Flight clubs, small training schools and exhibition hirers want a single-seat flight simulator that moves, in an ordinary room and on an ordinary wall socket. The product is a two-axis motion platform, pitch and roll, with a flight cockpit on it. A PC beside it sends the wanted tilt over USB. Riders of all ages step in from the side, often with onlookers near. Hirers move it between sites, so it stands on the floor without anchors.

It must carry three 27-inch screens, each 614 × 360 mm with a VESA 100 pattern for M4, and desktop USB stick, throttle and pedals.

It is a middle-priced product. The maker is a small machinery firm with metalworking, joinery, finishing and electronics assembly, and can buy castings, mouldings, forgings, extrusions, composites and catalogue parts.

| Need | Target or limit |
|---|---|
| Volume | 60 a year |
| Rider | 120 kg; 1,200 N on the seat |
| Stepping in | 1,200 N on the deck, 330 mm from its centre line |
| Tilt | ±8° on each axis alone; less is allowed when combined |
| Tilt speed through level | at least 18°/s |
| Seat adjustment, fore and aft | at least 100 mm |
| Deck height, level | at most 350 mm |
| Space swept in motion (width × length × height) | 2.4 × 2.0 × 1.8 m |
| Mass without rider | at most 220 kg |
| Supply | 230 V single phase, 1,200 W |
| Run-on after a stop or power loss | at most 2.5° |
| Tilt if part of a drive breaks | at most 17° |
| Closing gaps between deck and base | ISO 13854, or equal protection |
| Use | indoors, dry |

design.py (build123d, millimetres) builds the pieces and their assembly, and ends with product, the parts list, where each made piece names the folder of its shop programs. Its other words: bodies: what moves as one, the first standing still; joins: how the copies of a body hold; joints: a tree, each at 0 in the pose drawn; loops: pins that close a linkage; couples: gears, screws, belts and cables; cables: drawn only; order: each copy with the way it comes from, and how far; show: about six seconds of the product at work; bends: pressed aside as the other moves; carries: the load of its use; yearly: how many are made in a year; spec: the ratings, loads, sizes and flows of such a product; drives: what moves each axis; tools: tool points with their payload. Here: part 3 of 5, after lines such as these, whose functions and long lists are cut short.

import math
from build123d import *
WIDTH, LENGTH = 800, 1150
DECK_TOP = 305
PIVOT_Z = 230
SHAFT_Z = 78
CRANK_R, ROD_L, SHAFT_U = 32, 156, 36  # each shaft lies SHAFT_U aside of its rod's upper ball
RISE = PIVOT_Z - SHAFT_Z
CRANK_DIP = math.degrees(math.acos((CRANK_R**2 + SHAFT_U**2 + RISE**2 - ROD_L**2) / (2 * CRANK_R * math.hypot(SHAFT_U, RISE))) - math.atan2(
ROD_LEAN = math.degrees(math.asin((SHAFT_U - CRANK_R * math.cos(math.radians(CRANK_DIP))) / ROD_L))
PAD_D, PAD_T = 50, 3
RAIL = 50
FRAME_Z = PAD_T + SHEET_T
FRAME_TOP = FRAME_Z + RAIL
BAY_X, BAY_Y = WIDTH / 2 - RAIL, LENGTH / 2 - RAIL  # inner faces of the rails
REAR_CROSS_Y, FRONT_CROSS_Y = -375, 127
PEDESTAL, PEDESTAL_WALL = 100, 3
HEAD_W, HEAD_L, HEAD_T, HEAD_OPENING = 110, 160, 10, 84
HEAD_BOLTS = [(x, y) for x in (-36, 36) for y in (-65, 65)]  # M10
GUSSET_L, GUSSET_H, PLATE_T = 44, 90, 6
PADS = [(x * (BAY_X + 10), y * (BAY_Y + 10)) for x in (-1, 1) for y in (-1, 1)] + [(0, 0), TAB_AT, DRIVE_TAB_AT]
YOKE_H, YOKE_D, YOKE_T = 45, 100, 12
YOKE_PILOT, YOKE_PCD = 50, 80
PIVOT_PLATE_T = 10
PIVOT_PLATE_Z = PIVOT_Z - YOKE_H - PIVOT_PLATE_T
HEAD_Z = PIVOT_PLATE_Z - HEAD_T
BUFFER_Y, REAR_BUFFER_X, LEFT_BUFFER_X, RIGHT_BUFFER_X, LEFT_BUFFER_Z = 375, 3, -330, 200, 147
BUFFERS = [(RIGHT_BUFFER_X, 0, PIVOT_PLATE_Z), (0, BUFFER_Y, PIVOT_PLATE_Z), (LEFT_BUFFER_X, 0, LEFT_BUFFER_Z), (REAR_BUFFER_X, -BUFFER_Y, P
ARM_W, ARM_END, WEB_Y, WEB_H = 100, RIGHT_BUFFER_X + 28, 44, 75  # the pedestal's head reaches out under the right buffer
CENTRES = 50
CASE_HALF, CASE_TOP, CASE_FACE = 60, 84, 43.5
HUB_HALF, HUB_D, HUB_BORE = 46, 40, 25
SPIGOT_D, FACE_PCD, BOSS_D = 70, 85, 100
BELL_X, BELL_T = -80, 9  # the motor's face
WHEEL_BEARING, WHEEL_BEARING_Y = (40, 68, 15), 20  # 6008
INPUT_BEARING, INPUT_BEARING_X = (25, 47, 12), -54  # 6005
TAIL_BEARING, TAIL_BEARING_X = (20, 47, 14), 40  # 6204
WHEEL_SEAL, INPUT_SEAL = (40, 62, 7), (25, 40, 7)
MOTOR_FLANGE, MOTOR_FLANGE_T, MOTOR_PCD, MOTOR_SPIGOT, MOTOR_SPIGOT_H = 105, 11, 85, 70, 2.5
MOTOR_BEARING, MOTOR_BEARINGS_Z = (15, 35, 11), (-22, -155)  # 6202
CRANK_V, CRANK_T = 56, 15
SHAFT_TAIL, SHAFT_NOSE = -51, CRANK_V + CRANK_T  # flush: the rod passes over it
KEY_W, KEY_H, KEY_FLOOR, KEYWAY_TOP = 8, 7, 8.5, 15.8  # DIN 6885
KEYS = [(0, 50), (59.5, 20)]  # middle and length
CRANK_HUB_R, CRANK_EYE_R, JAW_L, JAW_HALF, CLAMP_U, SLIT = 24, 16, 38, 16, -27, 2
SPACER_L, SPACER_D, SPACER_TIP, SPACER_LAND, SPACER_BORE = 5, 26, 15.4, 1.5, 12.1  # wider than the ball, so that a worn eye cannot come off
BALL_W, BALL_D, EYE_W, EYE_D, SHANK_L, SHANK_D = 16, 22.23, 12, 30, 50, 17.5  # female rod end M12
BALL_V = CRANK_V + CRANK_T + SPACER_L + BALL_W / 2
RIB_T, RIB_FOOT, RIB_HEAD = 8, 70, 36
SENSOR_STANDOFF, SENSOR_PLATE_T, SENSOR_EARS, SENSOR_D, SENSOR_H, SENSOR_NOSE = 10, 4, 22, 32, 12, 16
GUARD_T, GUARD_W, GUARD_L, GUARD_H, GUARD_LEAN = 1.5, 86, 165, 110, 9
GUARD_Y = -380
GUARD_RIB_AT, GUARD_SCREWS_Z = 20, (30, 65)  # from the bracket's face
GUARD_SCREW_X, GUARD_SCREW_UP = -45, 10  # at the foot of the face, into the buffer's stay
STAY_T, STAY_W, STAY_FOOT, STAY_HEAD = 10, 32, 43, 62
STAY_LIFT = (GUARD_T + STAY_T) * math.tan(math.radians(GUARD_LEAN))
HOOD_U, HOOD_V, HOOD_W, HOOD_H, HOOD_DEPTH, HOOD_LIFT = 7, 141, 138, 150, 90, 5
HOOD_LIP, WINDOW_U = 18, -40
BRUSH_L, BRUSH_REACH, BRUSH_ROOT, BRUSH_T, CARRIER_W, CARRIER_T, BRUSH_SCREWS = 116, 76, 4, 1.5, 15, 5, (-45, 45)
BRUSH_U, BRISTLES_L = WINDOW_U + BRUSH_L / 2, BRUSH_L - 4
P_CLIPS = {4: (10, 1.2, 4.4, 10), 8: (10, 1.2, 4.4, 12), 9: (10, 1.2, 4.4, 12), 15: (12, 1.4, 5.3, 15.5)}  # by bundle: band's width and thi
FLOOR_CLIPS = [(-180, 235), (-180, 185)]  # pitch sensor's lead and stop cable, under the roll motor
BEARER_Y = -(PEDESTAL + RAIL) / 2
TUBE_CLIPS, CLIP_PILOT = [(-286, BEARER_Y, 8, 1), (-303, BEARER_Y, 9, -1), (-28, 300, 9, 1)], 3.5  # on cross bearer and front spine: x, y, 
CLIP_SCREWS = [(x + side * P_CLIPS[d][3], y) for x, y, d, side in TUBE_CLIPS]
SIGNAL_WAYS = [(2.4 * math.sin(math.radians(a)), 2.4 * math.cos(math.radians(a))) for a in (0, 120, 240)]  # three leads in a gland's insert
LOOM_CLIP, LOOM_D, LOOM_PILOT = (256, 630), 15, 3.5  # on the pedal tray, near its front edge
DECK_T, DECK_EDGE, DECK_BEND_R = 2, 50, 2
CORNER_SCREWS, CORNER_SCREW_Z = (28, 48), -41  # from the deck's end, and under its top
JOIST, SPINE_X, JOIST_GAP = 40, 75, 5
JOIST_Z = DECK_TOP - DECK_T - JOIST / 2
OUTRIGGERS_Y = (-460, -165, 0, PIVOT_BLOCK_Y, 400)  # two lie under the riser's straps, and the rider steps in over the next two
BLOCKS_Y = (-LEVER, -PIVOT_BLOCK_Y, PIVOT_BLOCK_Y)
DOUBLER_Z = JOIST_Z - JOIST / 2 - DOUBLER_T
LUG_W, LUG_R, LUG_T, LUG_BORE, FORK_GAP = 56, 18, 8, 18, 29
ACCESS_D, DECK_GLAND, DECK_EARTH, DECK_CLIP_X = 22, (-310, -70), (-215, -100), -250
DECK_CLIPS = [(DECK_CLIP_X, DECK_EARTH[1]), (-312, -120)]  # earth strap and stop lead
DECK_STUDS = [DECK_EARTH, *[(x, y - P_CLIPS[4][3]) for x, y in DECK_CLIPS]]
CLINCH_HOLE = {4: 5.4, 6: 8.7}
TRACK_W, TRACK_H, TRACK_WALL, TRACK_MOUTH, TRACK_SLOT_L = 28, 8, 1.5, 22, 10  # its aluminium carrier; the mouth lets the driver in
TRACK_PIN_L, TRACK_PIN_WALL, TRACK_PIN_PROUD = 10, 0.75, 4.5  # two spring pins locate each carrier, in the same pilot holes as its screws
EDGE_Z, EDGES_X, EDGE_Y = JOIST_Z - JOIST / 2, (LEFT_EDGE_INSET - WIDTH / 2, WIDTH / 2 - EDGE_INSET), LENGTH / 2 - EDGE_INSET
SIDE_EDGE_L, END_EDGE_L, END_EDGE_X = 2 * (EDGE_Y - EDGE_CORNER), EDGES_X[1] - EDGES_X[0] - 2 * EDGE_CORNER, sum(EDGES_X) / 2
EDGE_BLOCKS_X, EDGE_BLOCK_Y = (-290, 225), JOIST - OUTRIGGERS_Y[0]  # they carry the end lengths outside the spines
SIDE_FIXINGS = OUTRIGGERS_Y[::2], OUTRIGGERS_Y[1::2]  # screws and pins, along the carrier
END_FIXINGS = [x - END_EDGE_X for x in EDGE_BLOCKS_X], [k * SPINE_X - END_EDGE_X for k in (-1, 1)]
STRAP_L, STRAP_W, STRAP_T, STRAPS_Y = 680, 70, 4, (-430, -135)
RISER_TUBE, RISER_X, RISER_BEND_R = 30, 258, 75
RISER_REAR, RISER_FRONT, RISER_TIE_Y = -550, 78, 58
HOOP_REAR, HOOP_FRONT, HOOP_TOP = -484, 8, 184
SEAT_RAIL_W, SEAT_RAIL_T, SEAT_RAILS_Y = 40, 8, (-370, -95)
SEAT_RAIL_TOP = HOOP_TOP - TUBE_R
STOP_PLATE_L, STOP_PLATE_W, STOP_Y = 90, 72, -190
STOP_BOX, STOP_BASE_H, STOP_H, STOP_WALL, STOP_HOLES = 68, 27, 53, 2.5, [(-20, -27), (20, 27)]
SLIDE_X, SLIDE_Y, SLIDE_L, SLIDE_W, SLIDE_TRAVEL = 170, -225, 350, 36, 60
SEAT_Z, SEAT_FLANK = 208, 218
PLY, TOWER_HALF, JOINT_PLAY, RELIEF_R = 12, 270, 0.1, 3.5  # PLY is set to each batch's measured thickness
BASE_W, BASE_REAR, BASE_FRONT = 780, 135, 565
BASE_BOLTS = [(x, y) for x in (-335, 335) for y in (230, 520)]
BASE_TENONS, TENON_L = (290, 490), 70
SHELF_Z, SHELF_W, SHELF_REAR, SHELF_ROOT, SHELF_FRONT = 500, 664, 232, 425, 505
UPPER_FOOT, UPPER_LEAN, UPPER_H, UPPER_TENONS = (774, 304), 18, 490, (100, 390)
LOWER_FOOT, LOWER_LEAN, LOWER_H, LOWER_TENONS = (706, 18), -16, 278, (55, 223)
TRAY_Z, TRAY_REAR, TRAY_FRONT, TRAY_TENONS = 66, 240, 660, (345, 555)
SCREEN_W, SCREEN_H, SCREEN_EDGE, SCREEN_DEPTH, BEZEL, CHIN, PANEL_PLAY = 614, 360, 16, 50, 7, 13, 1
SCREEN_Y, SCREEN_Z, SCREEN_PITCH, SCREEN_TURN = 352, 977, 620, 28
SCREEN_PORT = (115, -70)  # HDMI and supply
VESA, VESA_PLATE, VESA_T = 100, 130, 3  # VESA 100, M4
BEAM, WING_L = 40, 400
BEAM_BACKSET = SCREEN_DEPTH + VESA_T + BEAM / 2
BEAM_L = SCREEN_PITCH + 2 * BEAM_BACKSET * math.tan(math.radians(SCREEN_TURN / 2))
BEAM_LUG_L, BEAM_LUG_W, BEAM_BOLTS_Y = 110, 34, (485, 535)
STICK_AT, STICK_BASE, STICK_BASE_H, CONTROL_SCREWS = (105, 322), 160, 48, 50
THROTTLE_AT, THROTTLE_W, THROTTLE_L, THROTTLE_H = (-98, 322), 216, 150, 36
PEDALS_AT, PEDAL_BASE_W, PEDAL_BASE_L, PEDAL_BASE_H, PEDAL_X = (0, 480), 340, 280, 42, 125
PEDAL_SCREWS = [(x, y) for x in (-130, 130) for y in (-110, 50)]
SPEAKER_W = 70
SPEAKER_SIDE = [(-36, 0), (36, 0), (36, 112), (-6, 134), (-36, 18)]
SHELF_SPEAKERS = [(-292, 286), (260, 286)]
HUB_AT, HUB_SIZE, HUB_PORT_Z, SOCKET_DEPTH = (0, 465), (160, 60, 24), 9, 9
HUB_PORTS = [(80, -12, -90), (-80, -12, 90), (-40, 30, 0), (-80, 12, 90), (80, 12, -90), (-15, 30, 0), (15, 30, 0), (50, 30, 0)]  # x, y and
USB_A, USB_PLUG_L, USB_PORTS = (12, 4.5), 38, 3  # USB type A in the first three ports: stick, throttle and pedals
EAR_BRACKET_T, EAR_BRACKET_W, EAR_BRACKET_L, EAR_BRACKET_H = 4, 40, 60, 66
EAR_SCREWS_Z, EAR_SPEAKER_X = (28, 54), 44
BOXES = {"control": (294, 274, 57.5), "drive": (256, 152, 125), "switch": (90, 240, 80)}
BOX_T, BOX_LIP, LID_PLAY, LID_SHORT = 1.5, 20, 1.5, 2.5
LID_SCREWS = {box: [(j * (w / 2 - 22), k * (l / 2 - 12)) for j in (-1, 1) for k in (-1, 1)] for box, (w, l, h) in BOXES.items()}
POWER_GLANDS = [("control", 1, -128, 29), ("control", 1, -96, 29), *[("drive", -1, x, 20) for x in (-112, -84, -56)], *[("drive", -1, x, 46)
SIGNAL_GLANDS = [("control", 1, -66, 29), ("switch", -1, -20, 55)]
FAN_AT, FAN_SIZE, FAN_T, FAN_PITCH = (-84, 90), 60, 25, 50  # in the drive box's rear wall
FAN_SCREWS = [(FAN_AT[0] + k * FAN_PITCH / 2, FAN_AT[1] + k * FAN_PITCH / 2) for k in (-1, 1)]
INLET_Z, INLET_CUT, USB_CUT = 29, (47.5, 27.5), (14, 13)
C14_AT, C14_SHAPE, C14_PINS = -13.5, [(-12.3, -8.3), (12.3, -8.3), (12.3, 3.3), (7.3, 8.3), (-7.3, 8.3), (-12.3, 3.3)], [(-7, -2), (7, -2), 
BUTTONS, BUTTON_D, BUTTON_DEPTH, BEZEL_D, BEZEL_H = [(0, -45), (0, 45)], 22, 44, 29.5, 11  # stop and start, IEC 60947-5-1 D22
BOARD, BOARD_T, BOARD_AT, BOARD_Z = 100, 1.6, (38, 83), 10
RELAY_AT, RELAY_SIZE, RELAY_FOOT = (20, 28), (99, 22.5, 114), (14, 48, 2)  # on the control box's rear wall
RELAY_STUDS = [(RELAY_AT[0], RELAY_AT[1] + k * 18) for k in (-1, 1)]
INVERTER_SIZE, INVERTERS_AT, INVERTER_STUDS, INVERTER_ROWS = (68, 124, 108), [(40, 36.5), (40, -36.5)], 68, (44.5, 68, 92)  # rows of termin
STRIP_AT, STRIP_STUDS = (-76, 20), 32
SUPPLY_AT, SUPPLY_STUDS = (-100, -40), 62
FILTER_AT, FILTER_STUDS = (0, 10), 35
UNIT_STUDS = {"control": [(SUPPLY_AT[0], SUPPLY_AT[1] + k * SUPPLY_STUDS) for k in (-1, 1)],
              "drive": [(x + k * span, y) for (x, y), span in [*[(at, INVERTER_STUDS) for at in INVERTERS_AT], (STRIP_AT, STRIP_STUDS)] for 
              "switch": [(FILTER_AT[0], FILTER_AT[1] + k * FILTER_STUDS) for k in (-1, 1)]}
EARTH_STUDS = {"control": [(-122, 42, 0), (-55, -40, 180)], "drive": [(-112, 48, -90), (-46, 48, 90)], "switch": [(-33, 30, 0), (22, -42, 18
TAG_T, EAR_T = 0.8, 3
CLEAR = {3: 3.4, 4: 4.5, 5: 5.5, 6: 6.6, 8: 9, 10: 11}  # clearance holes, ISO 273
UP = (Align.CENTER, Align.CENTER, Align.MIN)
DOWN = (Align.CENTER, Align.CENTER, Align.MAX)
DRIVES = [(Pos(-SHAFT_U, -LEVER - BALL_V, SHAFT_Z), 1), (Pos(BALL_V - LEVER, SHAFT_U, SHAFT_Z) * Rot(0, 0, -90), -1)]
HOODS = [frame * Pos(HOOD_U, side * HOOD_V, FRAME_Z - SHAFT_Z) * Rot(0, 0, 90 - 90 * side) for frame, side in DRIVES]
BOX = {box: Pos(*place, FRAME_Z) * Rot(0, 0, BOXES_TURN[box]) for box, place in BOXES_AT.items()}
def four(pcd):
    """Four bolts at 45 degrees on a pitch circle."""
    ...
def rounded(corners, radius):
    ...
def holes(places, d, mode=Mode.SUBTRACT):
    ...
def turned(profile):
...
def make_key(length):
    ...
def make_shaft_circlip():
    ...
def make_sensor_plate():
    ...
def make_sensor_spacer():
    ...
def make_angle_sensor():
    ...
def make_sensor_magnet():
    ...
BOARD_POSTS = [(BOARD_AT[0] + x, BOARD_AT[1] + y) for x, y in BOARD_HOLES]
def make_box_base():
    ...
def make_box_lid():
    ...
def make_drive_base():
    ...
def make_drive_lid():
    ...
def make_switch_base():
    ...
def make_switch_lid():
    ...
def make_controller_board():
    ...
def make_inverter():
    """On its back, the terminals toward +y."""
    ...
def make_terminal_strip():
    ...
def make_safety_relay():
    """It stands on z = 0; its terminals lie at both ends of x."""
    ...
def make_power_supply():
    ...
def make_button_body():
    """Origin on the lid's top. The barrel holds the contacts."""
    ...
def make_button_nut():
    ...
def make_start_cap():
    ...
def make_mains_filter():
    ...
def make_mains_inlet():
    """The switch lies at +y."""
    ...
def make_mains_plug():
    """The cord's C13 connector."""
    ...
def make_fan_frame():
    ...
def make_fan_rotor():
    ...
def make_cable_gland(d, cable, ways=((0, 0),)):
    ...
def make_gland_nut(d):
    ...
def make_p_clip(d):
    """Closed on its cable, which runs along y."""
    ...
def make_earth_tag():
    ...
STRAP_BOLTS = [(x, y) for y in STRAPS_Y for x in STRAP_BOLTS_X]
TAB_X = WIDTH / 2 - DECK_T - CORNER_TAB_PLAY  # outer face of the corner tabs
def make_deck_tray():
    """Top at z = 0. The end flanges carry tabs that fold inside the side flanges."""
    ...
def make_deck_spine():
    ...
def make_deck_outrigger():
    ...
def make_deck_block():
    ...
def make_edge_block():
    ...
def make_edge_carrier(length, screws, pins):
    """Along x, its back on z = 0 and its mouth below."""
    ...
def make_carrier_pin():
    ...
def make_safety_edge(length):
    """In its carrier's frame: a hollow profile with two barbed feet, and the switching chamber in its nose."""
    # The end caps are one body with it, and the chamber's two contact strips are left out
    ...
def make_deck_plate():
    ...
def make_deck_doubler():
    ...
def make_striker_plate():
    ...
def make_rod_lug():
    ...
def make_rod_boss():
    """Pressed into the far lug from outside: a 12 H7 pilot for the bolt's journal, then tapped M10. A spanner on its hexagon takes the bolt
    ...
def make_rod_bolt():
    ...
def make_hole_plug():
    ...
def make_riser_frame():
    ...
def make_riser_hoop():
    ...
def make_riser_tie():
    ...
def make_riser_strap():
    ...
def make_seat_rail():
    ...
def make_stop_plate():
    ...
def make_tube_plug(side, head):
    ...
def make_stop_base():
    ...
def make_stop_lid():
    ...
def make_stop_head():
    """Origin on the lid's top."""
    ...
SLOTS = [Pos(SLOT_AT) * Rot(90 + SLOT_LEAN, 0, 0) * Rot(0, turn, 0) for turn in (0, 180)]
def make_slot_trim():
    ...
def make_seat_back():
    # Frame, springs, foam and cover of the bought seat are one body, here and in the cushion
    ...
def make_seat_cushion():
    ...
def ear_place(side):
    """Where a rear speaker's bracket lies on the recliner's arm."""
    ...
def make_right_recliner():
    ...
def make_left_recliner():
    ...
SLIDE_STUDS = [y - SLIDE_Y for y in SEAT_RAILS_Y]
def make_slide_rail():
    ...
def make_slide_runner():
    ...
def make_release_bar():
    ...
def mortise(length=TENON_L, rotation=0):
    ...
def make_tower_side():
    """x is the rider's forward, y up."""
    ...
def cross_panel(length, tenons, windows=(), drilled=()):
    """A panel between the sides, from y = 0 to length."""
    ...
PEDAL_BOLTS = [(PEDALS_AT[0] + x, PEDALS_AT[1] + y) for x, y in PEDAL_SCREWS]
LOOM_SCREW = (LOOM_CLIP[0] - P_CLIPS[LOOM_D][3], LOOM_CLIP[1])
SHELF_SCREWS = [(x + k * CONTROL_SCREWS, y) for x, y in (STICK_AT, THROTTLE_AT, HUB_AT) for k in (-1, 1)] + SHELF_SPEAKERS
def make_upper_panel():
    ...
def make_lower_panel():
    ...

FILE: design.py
def make_pedal_tray():
    drilled = [([(x, y - TRAY_REAR) for x, y in places], d) for places, d in ((PEDAL_BOLTS, CLEAR[6]), ([LOOM_SCREW], LOOM_PILOT))]
    return cross_panel(TRAY_FRONT - TRAY_REAR, [y - TRAY_REAR for y in TRAY_TENONS], drilled=drilled)


def make_control_shelf():
    tongue = TOWER_HALF - JOINT_PLAY
    with BuildPart() as shelf:
        with BuildSketch():
            with Locations((0, SHELF_REAR)):
                RectangleRounded(SHELF_W, SHELF_ROOT - SHELF_REAR, 12, align=(Align.CENTER, Align.MIN))
                RectangleRounded(2 * tongue, SHELF_FRONT - SHELF_REAR, 12, align=(Align.CENTER, Align.MIN))
            holes([(k * (tongue + RELIEF_R), SHELF_ROOT) for k in (-1, 1)], 2 * RELIEF_R)
            holes(SHELF_SCREWS, CLEAR[5])
        extrude(amount=PLY)
    return shelf.part


def make_base_board():
    with BuildPart() as board:
        with BuildSketch():
            with Locations((0, BASE_REAR)):
                RectangleRounded(BASE_W, BASE_FRONT - BASE_REAR, 5, align=(Align.CENTER, Align.MIN))
            with Locations(*[(k * (TOWER_HALF + PLY / 2), y) for k in (-1, 1) for y in BASE_TENONS]):
                mortise(rotation=90)
            holes(BASE_BOLTS, CLEAR[6] + 0.4)
            holes(PEDAL_BOLTS, 20)  # the driver reaches the pedals' screws
        extrude(amount=PLY)
    return board.part


# ---------------------------------------------------------------- screens, controls and speakers

VESA_HOLES = four(VESA * math.sqrt(2))


def make_screen_beam():
    return tube(*TUBES["screen_beam"])


def make_screen_wing():
    return tube(*TUBES["screen_wing"])


def make_vesa_plate():
    with BuildPart() as plate:
        with BuildSketch():
            RectangleRounded(VESA_PLATE, VESA_PLATE, 10)
            holes(VESA_HOLES, CLEAR[4])
        extrude(amount=VESA_T)
    return plate.part


BEAM_FRONT = SCREEN_Y + BEAM_BACKSET + BEAM / 2


def make_beam_lug():
    with BuildPart() as lug:
        with BuildSketch() as outline:
            Rectangle(BEAM_LUG_L, BEAM_LUG_W, align=(Align.MIN, Align.CENTER))
            fillet(outline.vertices().group_by(Axis.X)[-1], 10)
            holes([(y - BEAM_FRONT, 0) for y in BEAM_BOLTS_Y], CLEAR[8])
        extrude(amount=PLATE_T)
    return lug.part


def screen_window():
    with BuildSketch(mode=Mode.PRIVATE) as window:
        with Locations((0, (CHIN - BEZEL) / 2)):
            Rectangle(SCREEN_W - 2 * BEZEL, SCREEN_H - BEZEL - CHIN)
    return window.sketch


def make_screen_case():
    """Its face lies on y = 0 and looks toward -y."""
    with BuildPart() as case:
        with BuildSketch(Plane.XZ):
            RectangleRounded(SCREEN_W, SCREEN_H, 3)
        extrude(amount=-SCREEN_EDGE)
        with BuildSketch(Plane.XZ.offset(-SCREEN_EDGE)):
            RectangleRounded(SCREEN_W - 30, SCREEN_H - 30, 30)
        with BuildSketch(Plane.XZ.offset(-SCREEN_DEPTH)):
            RectangleRounded(320, 200, 30)
        loft()
        with BuildSketch(Plane.XZ):
            add(screen_window())
        extrude(amount=-6, mode=Mode.SUBTRACT)
        with Locations(*[facing((x, SCREEN_DEPTH, z), (0, -1, 0)) for x, z in VESA_HOLES]):
            Cylinder(2, 10, align=UP, mode=Mode.SUBTRACT)  # tapped M4
        with Locations((0, SCREEN_DEPTH, 84)), GridLocations(12, 1, 21, 1):
            Box(4, 6, 18, mode=Mode.SUBTRACT)  # vents
        with Locations((SCREEN_PORT[0], SCREEN_DEPTH, SCREEN_PORT[1])):
            Box(30, 2 * SOCKET_DEPTH, 10, mode=Mode.SUBTRACT)
        with Locations((0, SCREEN_EDGE / 2, -SCREEN_H / 2)):
            Box(24, 12, 8)  # control knob
    return case.part


def make_screen_panel():
    with BuildPart() as glass:
        with BuildSketch(Plane.XZ.offset(-1)):
            add(screen_window())
            offset(amount=-PANEL_PLAY)
        extrude(amount=-5)
    return glass.part


def control_base(width, length, height, screws, thread, corner=18):
    with BuildPart() as base:
        with BuildSketch():
            RectangleRounded(width, length, corner)
        extrude(amount=height)
        chamfer(base.edges().group_by(Axis.Z)[-1], height / 4)
        with Locations(*screws):
            Cylinder(thread / 2, 10, align=UP, mode=Mode.SUBTRACT)  # threaded inserts
    return base.part


CONTROL_HOLES = [(-CONTROL_SCREWS, 0), (CONTROL_SCREWS, 0)]
STICK_BALL = 24
# height over the ball, y, half width, half depth
GRIP_ROWS = [(56, 0, 20, 26), (80, 2, 20, 27), (110, 6, 21, 28), (138, 10, 20, 25), (160, 14, 28, 34), (180, 20, 31, 36), (196, 28, 24, 24)]


def make_stick_base():
    with BuildPart() as base:
        add(control_base(STICK_BASE, STICK_BASE, STICK_BASE_H, CONTROL_HOLES, 5))
        with Locations((0, 0, STICK_BASE_H)):
            Cone(44, 34, 6, align=UP)
            Sphere(STICK_BALL + 0.05, mode=Mode.SUBTRACT)
            with GridLocations(26, 1, 3, 1), Locations((0, -56, 0)):
                Cylinder(6, 5, align=UP)  # switches
    return base.part


def make_stick_grip():
    """Origin in its ball."""
    with BuildPart() as grip:
        for z, y, half_w, half_d in GRIP_ROWS:
            with BuildSketch(Plane((0, y, z))):
                Ellipse(half_w, half_d)
        loft()
        Sphere(STICK_BALL)
        Cylinder(11, GRIP_ROWS[0][0] - 2, align=UP)
        with BuildSketch(Plane((0, -4, GRIP_ROWS[0][0] - 7))):
            Ellipse(36, 46)
        extrude(amount=7)  # hand rest
        with Locations(*[facing((x, -10, z), (0, -1, 0.5)) for x, z in ((-12, 178), (12, 178), (0, 160))]):
            Cylinder(7, 28)  # hat switch and buttons
        with Locations((0, 38, 140)):
            Box(12, 16, 30)  # trigger
    return grip.part


THROTTLE_SLOT = (40, 120, 20)


def make_throttle_base():
    with BuildPart() as base:
        add(control_base(THROTTLE_W, THROTTLE_L, THROTTLE_H, CONTROL_HOLES, 5))
        with Locations((0, 0, THROTTLE_H)):
            Box(*THROTTLE_SLOT, align=DOWN, mode=Mode.SUBTRACT)
        with Locations((THROTTLE_W / 2 - 40, -THROTTLE_L / 2, 4)):
            Box(44, 8, THROTTLE_H, align=UP, mode=Mode.SUBTRACT)  # the catch that links it to the stick's base
    return base.part


def make_throttle_grip():
    """Origin on the floor of its slot."""
    bar = Pos(0, -10, 78) * Rot(0, 90, 0)
    with BuildPart() as grip:
        Box(THROTTLE_SLOT[0] - 0.2, 60, THROTTLE_SLOT[2], align=UP)
        with Locations((0, -5, 0)):
            Box(30, 34, 70, align=UP)
        add(bar * turned([(0, -128), (14, -125), (24, -112), (26, -98), (22, -84), (19, -76), (24, -20), (26, 34), (32, 44), (34, 62), (28, 78), (0, 84)]))
        with Locations(*[bar * facing((0, 0, 58), (math.cos(math.radians(a)), -math.sin(math.radians(a)), 0.2)) for a in (40, 90, 140, 180)]):
            Cylinder(9, 41, align=UP)  # thumb buttons
    return grip.part


def make_pedal_base():
    with BuildPart() as base:
        add(control_base(PEDAL_BASE_W, PEDAL_BASE_L, PEDAL_BASE_H, PEDAL_SCREWS, 6))
        with Locations((0, -10, PEDAL_BASE_H)):
            Cylinder(46, 18, align=UP)  # tension dial
            with PolarLocations(47, 12):
                Cylinder(4, 18, align=UP, mode=Mode.SUBTRACT)
        with Locations(*[(k * PEDAL_X, 0, PEDAL_BASE_H) for k in (-1, 1)]):
            Box(30, 220, 14, align=DOWN, mode=Mode.SUBTRACT)  # slots of the pedals
    return base.part


def make_pedal():
    """Origin on the floor of its slot."""
    tread = Pos(0, -70, 34) * Rot(42, 0, 0)
    with BuildPart() as pedal:
        Box(29.8, 120, 14, align=UP)
        with BuildSketch(Plane.YZ):
            Polygon((-50, 10), (30, 10), (20, 108), (-50, 46), align=None)
        extrude(amount=10, both=True)
        with BuildSketch(Plane(tread)):
            add(rounded([(-38, -15), (38, -15), (50, 150), (30, 215), (-30, 215), (-50, 150)], 14))
            with Locations((-18, 170), (18, 170)):
                SlotOverall(44, 16, rotation=90, mode=Mode.SUBTRACT)
        extrude(amount=-10)
        with Locations(tread * Pos(0, -10, 0)):
            Box(56, 8, 24, align=UP)  # heel stop
        with Locations(*[tread * Pos(0, y, 0) for y in range(20, 140, 22)]):
            Box(60, 5, 2, align=UP)  # grip ribs
    return pedal.part


HUB_SOCKETS = [Pos(x, y, HUB_PORT_Z) * Rot(0, 0, turn) * Rot(-90, 0, 0) for x, y, turn in HUB_PORTS]  # z points out


def make_cockpit_hub():
    with BuildPart() as hub:
        add(control_base(*HUB_SIZE, CONTROL_HOLES, 5, corner=8))
        with Locations(*HUB_SOCKETS[:USB_PORTS]):
            Box(*USB_A, SOCKET_DEPTH, align=DOWN, mode=Mode.SUBTRACT)
        with Locations(*HUB_SOCKETS[USB_PORTS:]):
            Box(8, 6, SOCKET_DEPTH, align=DOWN, mode=Mode.SUBTRACT)  # speakers; supply and PC
    return hub.part


def make_usb_plug():
    """Origin in the socket's mouth."""
    with BuildPart() as plug:
        with Locations((0, 0, 3)):
            Box(*USB_A, SOCKET_DEPTH + 3, align=DOWN)
        with BuildSketch(Plane.XY.offset(3)):
            RectangleRounded(16, 8, 2)
        extrude(amount=22)
        with Locations((0, 0, 25)):
            Cone(3.5, 2.5, USB_PLUG_L - 25, align=UP)  # strain relief
    return plug.part

def make_speaker():
    """It looks toward -y."""
    (y0, z0), (y1, z1) = SPEAKER_SIDE[-1], SPEAKER_SIDE[-2]
    face = Plane((0, y0, z0), (1, 0, 0), (0, z0 - z1, y1 - y0))
    with BuildPart() as speaker:
        with BuildSketch(Plane.YZ):
            add(rounded(SPEAKER_SIDE, 6))
        extrude(amount=SPEAKER_W / 2, both=True)
        fillet(speaker.edges().group_by(Axis.X)[0] + speaker.edges().group_by(Axis.X)[-1], 5)
        add(face.location * Pos(0, 42, 0) * turned([(0, 1), (0, -2), (14, -3), (26, -7), (31, -2), (31, 1)]), mode=Mode.SUBTRACT)  # driver
        with Locations(face.location * Pos(0, 42, -1)):
            Torus(30, 2.5)  # its ring
        with Locations(*[face.location * Pos(x, 10, 0) for x in (-23, 23)]):
            Cylinder(3.5, 6, mode=Mode.SUBTRACT)  # sunk screws
        with Locations(facing((0, 36, 102), (0, 1, 0))):
            Cylinder(6, 16, mode=Mode.SUBTRACT)  # port
        with Locations(face.location * Pos(0, 98, 0)):
            Cylinder(9, 10, mode=Mode.SUBTRACT)  # tweeter
        with Locations((0, 36, 80)):
            Box(34, 2, 26, mode=Mode.SUBTRACT)  # rating plate
        Cylinder(2.5, 10, align=UP, mode=Mode.SUBTRACT)  # threaded insert M5
    return speaker.part


def make_speaker_bracket():
    """Origin at its heel, on the face that carries the speaker."""
    t = EAR_BRACKET_T
    with BuildPart() as bracket:
        with BuildSketch(Plane.XZ) as section:
            Polygon((0, -t), (EAR_BRACKET_L, -t), (EAR_BRACKET_L, 0), (t, 0), (t, EAR_BRACKET_H), (0, EAR_BRACKET_H), align=None)
            fillet(section.vertices().sort_by_distance((0, -t))[0], 2 * t)
            fillet(section.vertices().sort_by_distance((t, 0))[0], t)
        extrude(amount=EAR_BRACKET_W / 2, both=True)
        with Locations((EAR_SPEAKER_X, 0, 0), *[facing((0, 0, z), (1, 0, 0)) for z in EAR_SCREWS_Z]):
            Cylinder(CLEAR[5] / 2, 4 * t, mode=Mode.SUBTRACT)
    return bracket.part


# ---------------------------------------------------------------- standard parts

CAP_HEADS = {8: (13, 6), 10: (16, 8)}  # head and key
TAPPING_HEADS = {4.2: (8, 3.5), 4.8: (9.1, 4)}
BUTTON_HEADS = {3: (5.7, 2), 4: (7.6, 2.5), 5: (9.5, 3), 6: (10.5, 4), 8: (14, 5)}
LOCK_NUTS = {4: (7, 3.2, 5), 5: (8, 4.7, 6.2), 8: (13, 6.8, 9.2), 12: (18, 10.8, 14.4)}  # across flats, hexagon, height
WASHERS = {5: (5.3, 10, 1), 6: (6.4, 12, 1.6), 8: (8.4, 16, 1.6)}
CLINCH_NUTS = {4: (7.9, 2), 6: (11, 4)}


def socket_screw(d, length, head, key):
    with BuildPart() as screw:
        add(turned([(0, -length), (0.4 * d, -length), (d / 2, 0.1 * d - length), (d / 2, 0), *head, (0, head[-1][1])]))
        with BuildSketch(Plane.XY.offset(head[-1][1])):
            RegularPolygon(key / 2, 6, major_radius=False)
        extrude(amount=-0.55 * head[-1][1], mode=Mode.SUBTRACT)
    return screw.part


def make_cap_screw(d, length):
    head, key = CAP_HEADS[d]
    return socket_screw(d, length, [(head / 2, 0), (head / 2, 0.9 * d), (0.44 * head, d)], key)


def make_button_screw(d, length):
    head, key = BUTTON_HEADS[d]
    return socket_screw(d, length, [(head / 2, 0), (head / 2, 0.08 * d), (0.45 * head, 0.22 * d), (0.35 * head, 0.42 * d), (0.6 * key + 0.1, 0.55 * d)], key)


def make_tapping_screw(d):
    head, height = TAPPING_HEADS[d]
    with BuildPart() as screw:
        add(turned([(0, -13), (0.1 * d, -13), (d / 2, 0.8 * d - 13), (d / 2, 0), (head / 2, 0), (head / 2, 0.58 * height), (head / 3, height), (0, height)]))
        with Locations((0, 0, height)), PolarLocations(0, 2, angular_range=180):
            Box(5, 1, 2.5, align=DOWN, mode=Mode.SUBTRACT)
    return screw.part


def hexagon(flats, height, bore=0):
    with BuildPart() as nut:
        with BuildSketch():
            RegularPolygon(flats / 2, 6, major_radius=False)
            if bore:
                Circle(bore / 2, mode=Mode.SUBTRACT)
        extrude(amount=height)
    return nut.part


def make_hex_bolt(d, length, flats, head):
    with BuildPart() as bolt:
        add(hexagon(flats, head))
        Cylinder(d / 2, length, align=DOWN)
    return bolt.part


def make_lock_nut(d):
    flats, body, height = LOCK_NUTS[d]
    with BuildPart() as nut:
        add(hexagon(flats, body, d))
        add(turned([(d / 2, body), (0.47 * flats, body), (0.4 * flats, height), (d / 2, height)]))
    return nut.part


def make_jam_nut():
    return hexagon(18, 6, 12)


def make_washer(d):
    bore, outside, t = WASHERS[d]
    return turned([(bore / 2, 0), (outside / 2, 0), (outside / 2, t), (bore / 2, t)])


def make_clinch_nut(d):
    outside, height = CLINCH_NUTS[d]
    return turned([(d / 2, -0.9), (CLINCH_HOLE[d] / 2, -0.9), (CLINCH_HOLE[d] / 2, 0), (outside / 2, 0), (outside / 2, height), (d / 2, height)])


def make_clinch_stud():
    return turned([(0, 0), (2, 0), (2, 9.5), (1.55, 10), (0, 10)])


def make_standoff():
    return turned([(1.5, 0), (2.1, 0), (2.1, BOARD_Z), (1.5, BOARD_Z)])


def make_floor_pad():
    return turned([(0, -PAD_T), (0.42 * PAD_D, -PAD_T), (PAD_D / 2, 0), (0, 0)])


# ---------------------------------------------------------------- places

DECK = Pos(0, 0, DECK_TOP)
PIVOT = Pos(0, 0, PIVOT_Z)
RAILS = Pos(0, 0, FRAME_Z + RAIL / 2)
LENGTHWISE, FLIP = Rot(0, 0, 90), Rot(180, 0, 0)
UPRIGHT = Rot(90, 0, 0)  # a plate's y becomes z, its thickness runs toward -y
SIDEWAYS = Plane.YZ.location  # a plate's x becomes y, its thickness runs toward +x
REDUCERS = [frame for frame, side in DRIVES]
MOTORS = [frame * facing((BELL_X, 0, CENTRES), (1, 0, 0), (0, 0, -side)) for frame, side in DRIVES]
CRANKS = [(frame * Rot(0, CRANK_DIP, 0), side) for frame, side in DRIVES]
RODS = [frame * Pos(CRANK_R, side * BALL_V, 0) * Rot(0, ROD_LEAN - CRANK_DIP, 0) for frame, side in CRANKS]
ROD_TOPS = [frame * Pos(SHAFT_U, side * BALL_V, RISE) for frame, side in DRIVES]
CLAMPS = [frame * Pos(CLAMP_U, side * (CRANK_V + CRANK_T / 2), 0) for frame, side in CRANKS]
RIBS = [frame * Pos(SHAFT_U + (PEDESTAL - RIB_T + side * RIB_T) / 2, side * CASE_FACE, FRAME_Z - SHAFT_Z) * Rot(0, 0, -90 * side) * UPRIGHT for frame, side in DRIVES]
BRUSHES = [frame * Pos(BRUSH_U, side * (HOOD_V - HOOD_LIP + CARRIER_W / 2), FRAME_Z + HOOD_H + CARRIER_T / 2 - SHAFT_Z) for frame, side in DRIVES]
BRUSHES_TURNED = [place * Rot(90 + 90 * side, 0, 0) for place, (frame, side) in zip(BRUSHES, DRIVES)]
CLIPS = [Pos(x, y, FRAME_TOP) * Rot(0, 0, 90 - 90 * side) for x, y, d, side in TUBE_CLIPS]
GUARD = Pos(PEDESTAL / 2, GUARD_Y, FRAME_TOP)
CUPS = [PIVOT * facing((0, 0, 0), way) for way in ((1, 0, 0), (-1, 0, 0), (0, 1, 0), (0, -1, 0))]
CORNER_PLACES = [(k, j * (LENGTH / 2 - y)) for k in (-1, 1) for j in (-1, 1) for y in CORNER_SCREWS]
STOP = DECK * Pos(-RISER_X - STOP_PLATE_L / 2 - 5, STOP_Y, HOOP_TOP + PLATE_T)
SLIDES = [DECK * Pos(k * SLIDE_X, SLIDE_Y, SEAT_RAIL_TOP) for k in (-1, 1)]
EARS = [DECK * ear_place(k) for k in (-1, 1)]
LIDS = {box: BOX[box] * Pos(0, 0, size[2] + BOX_T) * Rot(0, 180, 0) for box, size in BOXES.items()}
FLOOR_TAGS = {box: [BOX[box] * Pos(x, y, BOX_T) * Rot(0, 0, turn) for x, y, turn in studs] for box, studs in EARTH_STUDS.items()}
LID_TAGS = {box: LIDS[box] * Pos(-x, y, BOX_T) * Rot(0, 0, -turn) for box, (*_, (x, y, turn)) in EARTH_STUDS.items()}
PANEL_STOP, START = [BOX["switch"] * Pos(*place, BOXES["switch"][2] + BOX_T) for place in BUTTONS]
DECK_TAG = DECK * Pos(*DECK_EARTH, -DECK_T) * LENGTHWISE * Rot(0, 180, 0)
SIDE_EDGES = [Pos(x, 0, EDGE_Z) * LENGTHWISE for x in EDGES_X]
END_EDGES = [Pos(END_EDGE_X, k * EDGE_Y, EDGE_Z) for k in (-1, 1)]
CARRIERS = [*[(place, *SIDE_FIXINGS) for place in SIDE_EDGES], *[(place, *END_FIXINGS) for place in END_EDGES]]
EDGE_SCREWS = [place * Pos(x, 0, -TRACK_WALL) * FLIP for place, screws, pins in CARRIERS for x in screws]
EDGE_PINS = [place * Pos(x, 0, -TRACK_PIN_PROUD) for place, screws, pins in CARRIERS for x in pins]
SHELF = DECK * Pos(0, 0, SHELF_Z + PLY)
PEDALS = DECK * Pos(*PEDALS_AT, TRAY_Z + PLY)
STICK = SHELF * Pos(*STICK_AT, STICK_BASE_H)
REAR_SPEAKERS = [place * Pos(EAR_SPEAKER_X, 0, 0) * Rot(0, 0, turn) for place, turn in zip(EARS, (0, 180))]
MIDDLE_SCREEN = DECK * Pos(0, SCREEN_Y, SCREEN_Z)
SCREENS = [MIDDLE_SCREEN * Pos(k * SCREEN_PITCH / 2, 0, 0) * Rot(0, 0, -k * SCREEN_TURN) * Pos(k * SCREEN_PITCH / 2, 0, 0) for k in (-1, 0, 1)]
WINGS = [SCREENS[k + 1] * Rot(0, 90 - 90 * k, 0) * Pos((WING_L - BEAM_L) / 2, BEAM_BACKSET, 0) for k in (-1, 1)]
HUB = SHELF * Pos(HUB_AT)


def on_shaft(v, way=1, spots=((0, 0),), frames=DRIVES):
    """Places on both drives, v along the output shaft, with z toward the crank (way = 1) or away from it."""
    return [frame * facing((u, side * v, z), (0, side * way, 0), (1, 0, 0)) for frame, side in frames for u, z in spots]


def on_crank(v, way=1, u=0):
    return on_shaft(v, way, [(u, 0)], CRANKS)


def across_shaft(v):
    """Upright places on both drives, for plates that are drawn about their middle plane."""
    return [frame * Pos(0, side * v, 0) * UPRIGHT for frame, side in DRIVES]


def on_wall(box, wall, x, z, depth=0, way=1):
    """A place on a box's front (1) or rear wall, z pointing out (way = 1) or in."""
    return BOX[box] * facing((x, wall * (BOXES[box][1] / 2 - depth), z), (0, wall * way, 0), (0, 0, 1))


FAN = on_wall("drive", -1, *FAN_AT, BOX_T + FAN_T)
RELAY = on_wall("control", -1, *RELAY_AT, BOX_T, -1) * LENGTHWISE
INLET, PLUG = [on_wall("switch", 1, x, INLET_Z) for x in (0, C14_AT)]
# Each earth tag in the boxes and its sheet; each clinch stud there, the thickness that its nut clamps, and its sheet
BOX_TAGS = [*[(tag, box) for box in BOXES for tag in FLOOR_TAGS[box]], *[(tag, f"{box} lid") for box, tag in LID_TAGS.items()]]
BOX_STUDS = [*[(BOX[box] * Pos(stud), EAR_T, box) for box in BOXES for stud in UNIT_STUDS[box]], *[(tag * Pos(0, 0, -BOX_T), TAG_T, sheet) for tag, sheet in BOX_TAGS],
             *[(on_wall("control", -1, *stud, way=-1), RELAY_FOOT[2], "wall") for stud in RELAY_STUDS]]


def copies(shape, places):
    return [place * shape for place in places]


def spots(frame, points, z=0, turn=Location()):
    return [frame * Pos(x, y, z) * turn for x, y in points]


if __name__ == "__main__":
    sensor_v = -CASE_FACE - SENSOR_STANDOFF - SENSOR_PLATE_T
    beam_bolts = [(k, y) for k in (-1, 1) for y in BEAM_BOLTS_Y]
    assembly = Compound(children=[
        *copies(make_side_rail(), [RAILS * Rot(0, 0, turn) * Pos(0, BAY_X + RAIL / 2) for turn in (90, -90)]),  # Side rail
        *copies(make_end_rail(), [RAILS * Rot(0, 0, turn) * Pos(0, BAY_Y + RAIL / 2) for turn in (180, 0)]),  # End rail
        *copies(make_cross_member(), [RAILS * Pos(0, y) for y in (REAR_CROSS_Y, FRONT_CROSS_Y)]),  # Cross member
        RAILS * Pos(0, (REAR_CROSS_Y - RAIL / 2 - BAY_Y) / 2) * LENGTHWISE * make_rear_spine(),  # Rear spine-1
        RAILS * Pos(0, FRONT_SPINE_Y) * LENGTHWISE * make_front_spine(),  # Front spine-1
        RAILS * Pos(-BEARER_Y, (REAR_CROSS_Y + FRONT_CROSS_Y) / 2) * LENGTHWISE * make_long_bearer(),  # Long bearer-1
        RAILS * Pos(CROSS_BEARER_X, BEARER_Y) * make_cross_bearer(),  # Cross bearer-1
        Pos(0, 0, PAD_T) * make_floor_sheet(),  # Floor sheet-1
        Pos(0, 0, (FRAME_Z + HEAD_Z) / 2) * Rot(0, 90, 0) * make_pedestal(),  # Pedestal-1
        Pos(0, 0, HEAD_Z) * make_pedestal_head(),  # Pedestal head-1
        *copies(make_arm_web(), [Pos(PEDESTAL / 2, k * WEB_Y, HEAD_Z) * UPRIGHT for k in (-1, 1)]),  # Arm web
        Rot(0, 0, -90) * Pos(PEDESTAL / 2, PLATE_T / 2, FRAME_TOP) * UPRIGHT * make_gusset(),  # Gusset-1
        Pos(0, BUFFER_Y, (FRAME_TOP + HEAD_Z) / 2) * Rot(0, 90, 0) * make_front_post(),  # Front post-1
        Pos(LEFT_BUFFER_X, 0, (FRAME_Z + LEFT_BUFFER_Z - HEAD_T) / 2) * Rot(0, 90, 0) * make_side_post(),  # Side post-1
        *copies(make_post_cap(), [Pos(x, y, z - HEAD_T) for x, y, z in BUFFERS[1:3]]),  # Post cap
        REDUCERS[0] * Pos(SHAFT_U, CASE_FACE + PLATE_T, FRAME_Z - SHAFT_Z) * UPRIGHT * make_pitch_bracket(),  # Pitch bracket-1
        REDUCERS[1] * Pos(SHAFT_U, -CASE_FACE, FRAME_Z - SHAFT_Z) * UPRIGHT * make_roll_bracket(),  # Roll bracket-1
        RIBS[1] * make_bracket_rib(),  # Bracket rib-1
        RIBS[0] * make_buffer_cheek(),  # Buffer cheek-1
        GUARD * GUARD_FACE * Pos(0, GUARD_T + STAY_T, STAY_LIFT) * UPRIGHT * make_buffer_stay(),  # Buffer stay-1
        Pos(REAR_BUFFER_X, -BUFFER_Y, HEAD_Z) * make_buffer_cap(),  # Buffer cap-1
        *copies(make_floor_pad(), spots(Pos(), PADS, PAD_T)),  # Floor pad
        *copies(make_clinch_stud(), [Pos(x, y, PAD_T) for x, y, *_ in FLOOR_STUDS]),  # Floor stud
        *copies(make_lock_nut(4), [Pos(x, y, FRAME_Z + grip) for x, y, grip, _ in FLOOR_STUDS]),  # Floor nut
        CLIPS[0] * make_p_clip(8),  # Cable clip-1
        *copies(make_p_clip(9), CLIPS[1:]),  # Bundle clip
        *copies(make_tapping_screw(4.2), spots(Pos(), CLIP_SCREWS, FRAME_TOP + 2 * P_CLIPS[8][1])),  # Clip screw
        *copies(make_p_clip(4), spots(Pos(), FLOOR_CLIPS, FRAME_Z, LENGTHWISE) + spots(DECK, DECK_CLIPS, -DECK_T, Rot(0, 0, -90) * FLIP)),  # Lead clip

        Pos(0, 0, PIVOT_PLATE_Z) * make_pivot_plate(),  # Pivot plate-1
        *copies(make_pivot_yoke(), [PIVOT, PIVOT * LENGTHWISE * FLIP]),  # Pivot yoke
        PIVOT * make_pivot_cross(),  # Pivot cross-1
        *copies(make_pivot_cup(), CUPS),  # Pivot cup
        *copies(make_pivot_needles(), CUPS),  # Pivot needles
        *copies(make_pivot_circlip(), CUPS),  # Pivot circlip
        *copies(make_cap_screw(10, 20), spots(Pos(), four(YOKE_PCD), PIVOT_PLATE_Z, FLIP) + spots(PIVOT, HEAD_BOLTS, -YOKE_H) + spots(PIVOT, four(YOKE_PCD), YOKE_H + PIVOT_PLATE_T)),  # Pivot screw
        *copies(make_buffer_plate(), [Pos(seat) for seat in BUFFERS]),  # Buffer plate
        *copies(make_buffer_rubber(), [Pos(seat) for seat in BUFFERS]),  # Buffer rubber

        *copies(make_reducer_case(), REDUCERS),  # Reducer case
        *copies(make_reducer_wheel(), on_crank(0)),  # Worm wheel
        *copies(make_reducer_worm(), MOTORS),  # Worm
        *copies(make_bearing(*WHEEL_BEARING), on_shaft(WHEEL_BEARING_Y) + on_shaft(-WHEEL_BEARING_Y, -1)),  # Wheel bearing
        *copies(make_lip_seal(*WHEEL_SEAL), on_shaft(CASE_FACE - WHEEL_SEAL[2]) + on_shaft(WHEEL_SEAL[2] - CASE_FACE, -1)),  # Wheel seal
        *copies(make_bearing(*INPUT_BEARING), [place * WORM * Pos(0, 0, INPUT_BEARING_X) for place in REDUCERS]),  # Input bearing
        *copies(make_lip_seal(*INPUT_SEAL), [place * WORM * Pos(0, 0, INPUT_BEARING_X - 1) * FLIP for place in REDUCERS]),  # Input seal
        *copies(make_bearing(*TAIL_BEARING), [place * WORM * Pos(0, 0, TAIL_BEARING_X) for place in REDUCERS]),  # Tail bearing
        *copies(make_reducer_cap(), [place * WORM * Pos(0, 0, TAIL_BEARING_X + TAIL_BEARING[2]) for place in REDUCERS]),  # Reducer cap
        *copies(make_motor_housing(), MOTORS),  # Motor housing
        *copies(make_motor_cowl(), MOTORS),  # Motor cowl
        *copies(make_motor_stator(), MOTORS),  # Motor stator
        *copies(make_motor_rotor(), MOTORS),  # Motor rotor
        *copies(make_brake_body(), MOTORS),  # Brake body
        *copies(make_brake_disc(), MOTORS),  # Brake disc
        *copies(make_bearing(*MOTOR_BEARING), [place * Pos(0, 0, z) for z in MOTOR_BEARINGS_Z for place in MOTORS]),  # Motor bearing
        *copies(make_hex_bolt(6, 16, 10, 4), [spot for place in MOTORS for spot in spots(place, four(MOTOR_PCD), BELL_T)]),  # Motor bolt
        *copies(make_button_screw(8, 16), on_shaft(CASE_FACE + PLATE_T, 1, four(FACE_PCD))),  # Reducer screw
        *copies(make_output_shaft(), on_crank(0)),  # Output shaft
        *copies(make_key(KEYS[0][1]), [place * facing((KEY_FLOOR, 0, KEYS[0][0]), (1, 0, 0), (0, 0, 1)) for place in on_crank(0)]),  # Hub key
        *copies(make_key(KEYS[1][1]), [place * facing((KEY_FLOOR, 0, KEYS[1][0]), (1, 0, 0), (0, 0, 1)) for place in on_crank(0)]),  # Crank key
        *copies(make_shaft_circlip(), on_shaft(-HUB_HALF - 0.05, -1)),  # Shaft circlip
        *copies(make_sensor_magnet(), on_shaft(SHAFT_TAIL, -1)),  # Sensor magnet
        *copies(make_sensor_spacer(), on_shaft(-CASE_FACE, -1, SENSOR_BOLTS)),  # Sensor spacer
        *copies(make_sensor_plate(), across_shaft(sensor_v + SENSOR_PLATE_T / 2)),  # Sensor plate
        *copies(make_button_screw(8, 25), on_shaft(sensor_v, -1, SENSOR_BOLTS)),  # Sensor plate screw
        *copies(make_angle_sensor(), on_shaft(sensor_v, -1)),  # Angle sensor
        *copies(make_button_screw(4, 8), on_shaft(sensor_v - 4, -1, SENSOR_SCREWS)),  # Sensor screw
        *copies(make_crank(), on_crank(CRANK_V + CRANK_T / 2)),  # Crank
        *copies(make_cap_screw(8, 45), [place * Pos(0, 0, JAW_HALF) for place in CLAMPS]),  # Clamp screw
        *copies(make_lock_nut(8), [place * Pos(0, 0, -JAW_HALF) * FLIP for place in CLAMPS]),  # Clamp nut
        *copies(make_crank_pin(), on_crank(CRANK_V + CRANK_T, 1, CRANK_R)),  # Crank pin
        *copies(make_cone_spacer(), [place for k in (-1, 1) for place in on_crank(BALL_V + k * (BALL_W / 2 + SPACER_L), -k, CRANK_R)]),  # Cone spacer
        *copies(make_lock_nut(12), on_crank(BALL_V + BALL_W / 2 + SPACER_L, 1, CRANK_R)),  # Pin nut
        *copies(make_rod_end(), [place * Rot(0, 180, 0) for place in RODS]),  # Lower rod end
        *copies(make_rod_ball(), RODS),  # Lower ball
        *copies(make_rod_end(), [place * Pos(0, 0, ROD_L) for place in RODS]),  # Upper rod end
        *copies(make_rod_ball(), [place * Pos(0, 0, ROD_L) for place in RODS]),  # Upper ball
        *copies(make_rod_stud(), [place * Pos(0, 0, ROD_L / 2) for place in RODS]),  # Rod stud
        *copies(make_jam_nut(), [place * Pos(0, 0, SHANK_L) for place in RODS]),  # Lower jam nut
        *copies(make_jam_nut(), [place * Pos(0, 0, ROD_L - SHANK_L) * FLIP for place in RODS]),  # Upper jam nut
        HOODS[0] * UPRIGHT * make_pitch_hood(),  # Pitch hood-1
        HOODS[1] * UPRIGHT * make_roll_hood(),  # Roll hood-1
        *copies(make_brush_carrier(), BRUSHES_TURNED),  # Brush carrier
        *copies(make_brush(), BRUSHES_TURNED),  # Brush
        *copies(make_clinch_nut(4), [place * Pos(x, 0, -CARRIER_T / 2 - GUARD_T) * FLIP for place in BRUSHES for x in BRUSH_SCREWS]),  # Brush nut
        *copies(make_button_screw(4, 10), [place * Pos(x, 0, CARRIER_T / 2) for place in BRUSHES for x in BRUSH_SCREWS]),  # Brush screw
        GUARD * make_drive_guard(),  # Drive guard-1
        *copies(make_button_screw(5, 8), [GUARD * facing((GUARD_T, GUARD_SCREW_Y, z), (1, 0, 0)) for z in GUARD_SCREWS_Z] + [GUARD * GUARD_FACE * facing((GUARD_SCREW_X, 0, GUARD_SCREW_UP + STAY_LIFT), (0, -1, 0))]),  # Guard screw

        BOX["control"] * make_box_base(),  # Box base-1
        LIDS["control"] * make_box_lid(),  # Box lid-1
        BOX["drive"] * make_drive_base(),  # Drive base-1
        LIDS["drive"] * make_drive_lid(),  # Drive lid-1
        BOX["switch"] * make_switch_base(),  # Switch base-1
        LIDS["switch"] * make_switch_lid(),  # Switch lid-1
        *copies(make_clinch_nut(4), [spot for box in BOXES for spot in spots(BOX[box], LID_SCREWS[box], BOXES[box][2] - BOX_T, FLIP)]),  # Lid nut
        *copies(make_button_screw(4, 6), [spot for box in BOXES for spot in spots(BOX[box], LID_SCREWS[box], BOXES[box][2] + BOX_T)]),  # Lid screw
        *copies(make_clinch_stud(), [place for place, *_ in BOX_STUDS]),  # Box stud
        *copies(make_lock_nut(4), [place * Pos(0, 0, BOX_T + grip) for place, grip, _ in BOX_STUDS]),  # Box nut
        *copies(make_earth_tag(), [tag for tag, _ in BOX_TAGS] + [DECK_TAG]),  # Earth tag
        *copies(make_cable_gland(16, 8), [on_wall(*gland) for gland in POWER_GLANDS]),  # Motor gland
        *copies(make_gland_nut(16), [on_wall(*gland, BOX_T, -1) for gland in POWER_GLANDS]),  # Motor gland nut
        *copies(make_cable_gland(20, 4, [(z, x) for x, z in SIGNAL_WAYS]), [on_wall(*gland) for gland in SIGNAL_GLANDS]),  # Signal gland
        *copies(make_gland_nut(20), [on_wall(*gland, BOX_T, -1) for gland in SIGNAL_GLANDS]),  # Signal gland nut
        BOX["control"] * Pos(*SUPPLY_AT, BOX_T) * make_power_supply(),  # Power supply-1
        RELAY * make_safety_relay(),  # Safety relay-1
        *copies(make_standoff(), spots(BOX["control"], BOARD_POSTS)),  # Standoff
        BOX["control"] * Pos(*BOARD_AT, BOARD_Z) * make_controller_board(),  # Controller board-1
        *copies(make_button_screw(3, 6), spots(BOX["control"], BOARD_POSTS, BOARD_Z + BOARD_T)),  # Board screw
        *copies(make_inverter(), spots(BOX["drive"], INVERTERS_AT, BOX_T, LENGTHWISE)),  # Inverter
        BOX["drive"] * Pos(*STRIP_AT, BOX_T) * LENGTHWISE * make_terminal_strip(),  # Terminal strip-1
        FAN * make_fan_frame(),  # Fan frame-1
        FAN * make_fan_rotor(),  # Fan rotor-1
        *copies(make_button_screw(4, 35), [on_wall("drive", -1, *screw) for screw in FAN_SCREWS]),  # Fan screw
        *copies(make_lock_nut(4), [on_wall("drive", -1, *screw, BOX_T + FAN_T, -1) for screw in FAN_SCREWS]),  # Fan nut
        BOX["switch"] * Pos(*FILTER_AT, BOX_T) * make_mains_filter(),  # Mains filter-1
        INLET * make_mains_inlet(),  # Mains inlet-1
        PLUG * make_mains_plug(),  # Mains plug-1
        PANEL_STOP * make_button_body(),  # Panel stop-1
        PANEL_STOP * make_stop_head(),  # Panel stop head-1
        START * make_button_body(),  # Start button-1
        START * make_start_cap(),  # Start cap-1
        *copies(make_button_nut(), [place * Pos(0, 0, -BOX_T) * FLIP for place in (PANEL_STOP, START)]),  # Button nut

        DECK * make_deck_tray(),  # Deck tray-1

        *copies(make_deck_spine(), [Pos(k * SPINE_X, 0, JOIST_Z) * LENGTHWISE * FLIP for k in (-1, 1)]),  # Deck spine
        *copies(make_deck_outrigger(), [Pos(k * OUTRIGGER_X, y, JOIST_Z) * FLIP for k in (-1, 1) for y in OUTRIGGERS_Y]),  # Deck outrigger
        *copies(make_deck_block(), [Pos(0, y, JOIST_Z) for y in BLOCKS_Y]),  # Deck block
        *copies(make_edge_block(), [Pos(x, k * EDGE_BLOCK_Y, JOIST_Z) * Rot(0, 0, 90 * k) * FLIP for k in (-1, 1) for x in EDGE_BLOCKS_X]),  # Edge block
        PIVOT * Pos(0, 0, YOKE_H) * make_deck_plate(),  # Deck plate-1
        Pos(0, 0, DOUBLER_Z) * make_deck_doubler(),  # Deck doubler-1
        *copies(make_striker_plate(), [DECK * Pos(0, k * BUFFER_Y, -DECK_T - HEAD_T) for k in (-1, 1)]),  # Striker plate
        *copies(make_rod_lug(), [place * facing((0, k * FORK_GAP / 2, 0), (0, k, 0), (-k, 0, 0)) for place in ROD_TOPS for k in (-1, 1)]),  # Rod lug
        *copies(make_rod_boss(), [place * ACROSS for place in ROD_TOPS]),  # Rod boss
        *copies(make_rod_bolt(), [place * UPRIGHT for place in ROD_TOPS]),  # Rod bolt
        *copies(make_button_screw(5, 12), [DECK * facing((k * WIDTH / 2, y, CORNER_SCREW_Z), (k, 0, 0)) for k, y in CORNER_PLACES]),  # Corner screw
        *copies(make_lock_nut(5), [DECK * facing((k * (TAB_X - DECK_T), y, CORNER_SCREW_Z), (-k, 0, 0)) for k, y in CORNER_PLACES]),  # Corner nut
        *copies(make_clinch_nut(6), spots(DECK, STRAP_BOLTS + BASE_BOLTS, -DECK_T, FLIP)),  # Deck nut
        *copies(make_hole_plug(), spots(DECK, four(YOKE_PCD))),  # Hole plug
        DECK * Pos(DECK_GLAND) * make_cable_gland(12, 4),  # Deck gland-1
        DECK * Pos(*DECK_GLAND, -DECK_T) * FLIP * make_gland_nut(12),  # Deck gland nut-1
        *copies(make_clinch_stud(), spots(DECK, DECK_STUDS, 0, FLIP)),  # Deck stud
        *copies(make_lock_nut(4), [DECK * Pos(*stud, -DECK_T - grip) * FLIP for stud, grip in zip(DECK_STUDS, (TAG_T, *[2 * P_CLIPS[4][1]] * len(DECK_CLIPS)))]),  # Deck stud nut
        *copies(make_carrier_pin(), EDGE_PINS),  # Carrier pin
        *copies(make_edge_carrier(SIDE_EDGE_L, *SIDE_FIXINGS), SIDE_EDGES),  # Side edge carrier
        *copies(make_edge_carrier(END_EDGE_L, *END_FIXINGS), END_EDGES),  # End edge carrier
        *copies(make_tapping_screw(4.2), EDGE_SCREWS),  # Carrier screw
        *copies(make_safety_edge(SIDE_EDGE_L), SIDE_EDGES),  # Side safety edge
        *copies(make_safety_edge(END_EDGE_L), END_EDGES),  # End safety edge

        *copies(make_riser_strap(), [DECK * Pos(0, y) for y in STRAPS_Y]),  # Riser strap
        DECK * Pos(0, RISER_REAR, STRAP_T + RISER_TUBE / 2) * make_riser_frame(),  # Riser frame-1
        DECK * Pos(0, RISER_TIE_Y, STRAP_T + RISER_TUBE / 2) * make_riser_tie(),  # Riser tie-1
        *copies(make_riser_hoop(), [DECK * Pos(k * RISER_X, (HOOP_REAR + HOOP_FRONT) / 2, HOOP_TOP - RISER_TUBE / 2) * SIDEWAYS * FLIP for k in (-1, 1)]),  # Riser hoop
        *copies(make_seat_rail(), [DECK * Pos(0, y, SEAT_RAIL_TOP - SEAT_RAIL_T) for y in SEAT_RAILS_Y]),  # Seat rail
        STOP * Pos(0, 0, -PLATE_T) * make_stop_plate(),  # Stop plate-1
        *copies(make_tube_plug(RISER_TUBE, 4), [DECK * facing((k * RISER_X, RISER_FRONT, STRAP_T + RISER_TUBE / 2), (0, 1, 0)) for k in (-1, 1)]),  # Riser plug
        *copies(make_washer(6), spots(DECK, STRAP_BOLTS, STRAP_T) + spots(DECK, BASE_BOLTS, PLY) + spots(DECK, PEDAL_BOLTS, TRAY_Z, FLIP)),  # Washer M6
        *copies(make_button_screw(6, 12), spots(DECK, STRAP_BOLTS, STRAP_T + WASHERS[6][2])),  # Riser screw
        STOP * make_stop_base(),  # Stop base-1
        STOP * make_stop_lid(),  # Stop lid-1
        STOP * Pos(0, 0, STOP_H) * make_stop_head(),  # Stop head-1
        *copies(make_button_screw(4, 8), spots(STOP, STOP_HOLES, STOP_WALL)),  # Stop screw

        *copies(make_slide_rail(), SLIDES),  # Slide rail
        *copies(make_slide_runner(), SLIDES),  # Slide runner
        *copies(make_lock_nut(8), [spot for place in SLIDES for spot in spots(place, [(0, y) for y in SLIDE_STUDS], -SEAT_RAIL_T, FLIP)]),  # Slide nut
        DECK * Pos(0, SLIDE_Y + 30, SEAT_Z - 5) * make_release_bar(),  # Release bar-1
        DECK * make_seat_cushion(),  # Seat cushion-1
        DECK * make_seat_back(),  # Seat back-1
        *copies(make_slot_trim(), [DECK * place for place in SLOTS]),  # Slot trim
        DECK * make_left_recliner(),  # Left recliner-1
        DECK * make_right_recliner(),  # Right recliner-1
        *copies(make_speaker_bracket(), EARS),  # Speaker bracket
        *copies(make_button_screw(5, 10), [place * facing((EAR_BRACKET_T, 0, z), (1, 0, 0)) for place in EARS for z in EAR_SCREWS_Z] + [place * Pos(EAR_SPEAKER_X, 0, -EAR_BRACKET_T) * FLIP for place in EARS]),  # Bracket screw
        *copies(make_speaker(), REAR_SPEAKERS + spots(SHELF, SHELF_SPEAKERS)),  # Speaker

        DECK * make_base_board(),  # Base board-1
        *copies(make_tower_side(), [DECK * Pos(x, 0, 0) * SIDEWAYS for x in (-TOWER_HALF - PLY, TOWER_HALF)]),  # Tower side
        DECK * Pos(0, *UPPER_FOOT) * Rot(90 + UPPER_LEAN, 0, 0) * make_upper_panel(),  # Upper panel-1
        DECK * Pos(0, *LOWER_FOOT) * Rot(90 + LOWER_LEAN, 0, 0) * make_lower_panel(),  # Lower panel-1
        DECK * Pos(0, TRAY_REAR, TRAY_Z + PLY / 2) * make_pedal_tray(),  # Pedal tray-1
        DECK * Pos(0, 0, SHELF_Z) * make_control_shelf(),  # Control shelf-1
        *copies(make_button_screw(6, 20), spots(DECK, BASE_BOLTS, PLY + WASHERS[6][2]) + spots(DECK, PEDAL_BOLTS, TRAY_Z - WASHERS[6][2], FLIP)),  # Tower screw
        DECK * Pos(*LOOM_CLIP, TRAY_Z + PLY) * Rot(0, 0, 180) * make_p_clip(LOOM_D),  # Loom clip-1
        DECK * Pos(*LOOM_SCREW, TRAY_Z + PLY + 2 * P_CLIPS[LOOM_D][1]) * make_tapping_screw(4.8),  # Loom screw-1
        PEDALS * make_pedal_base(),  # Pedal base-1
        *copies(make_pedal(), [PEDALS * Pos(k * PEDAL_X, 0, PEDAL_BASE_H - 14) for k in (-1, 1)]),  # Pedal
        SHELF * Pos(STICK_AT) * make_stick_base(),  # Stick base-1
        STICK * make_stick_grip(),  # Stick grip-1
        SHELF * Pos(THROTTLE_AT) * make_throttle_base(),  # Throttle base-1
        SHELF * Pos(*THROTTLE_AT, THROTTLE_H - THROTTLE_SLOT[2]) * make_throttle_grip(),  # Throttle grip-1
        HUB * make_cockpit_hub(),  # Cockpit hub-1
        *copies(make_usb_plug(), [HUB * place for place in HUB_SOCKETS[:USB_PORTS]]),  # USB plug
        *copies(make_washer(5), spots(SHELF, SHELF_SCREWS, -PLY, FLIP)),  # Washer M5
        *copies(make_button_screw(5, 20), spots(SHELF, SHELF_SCREWS, -PLY - WASHERS[5][2], FLIP)),  # Shelf screw

        MIDDLE_SCREEN * Pos(0, BEAM_BACKSET, 0) * make_screen_beam(),  # Screen beam-1
        *copies(make_screen_wing(), WINGS),  # Screen wing
        *copies(make_vesa_plate(), [place * Pos(0, SCREEN_DEPTH + VESA_T, 0) * UPRIGHT for place in SCREENS]),  # VESA plate
        *copies(make_beam_lug(), [DECK * Pos(x, BEAM_FRONT, SCREEN_Z) * SIDEWAYS for x in (-TOWER_HALF - PLY - PLATE_T, TOWER_HALF + PLY)]),  # Beam lug
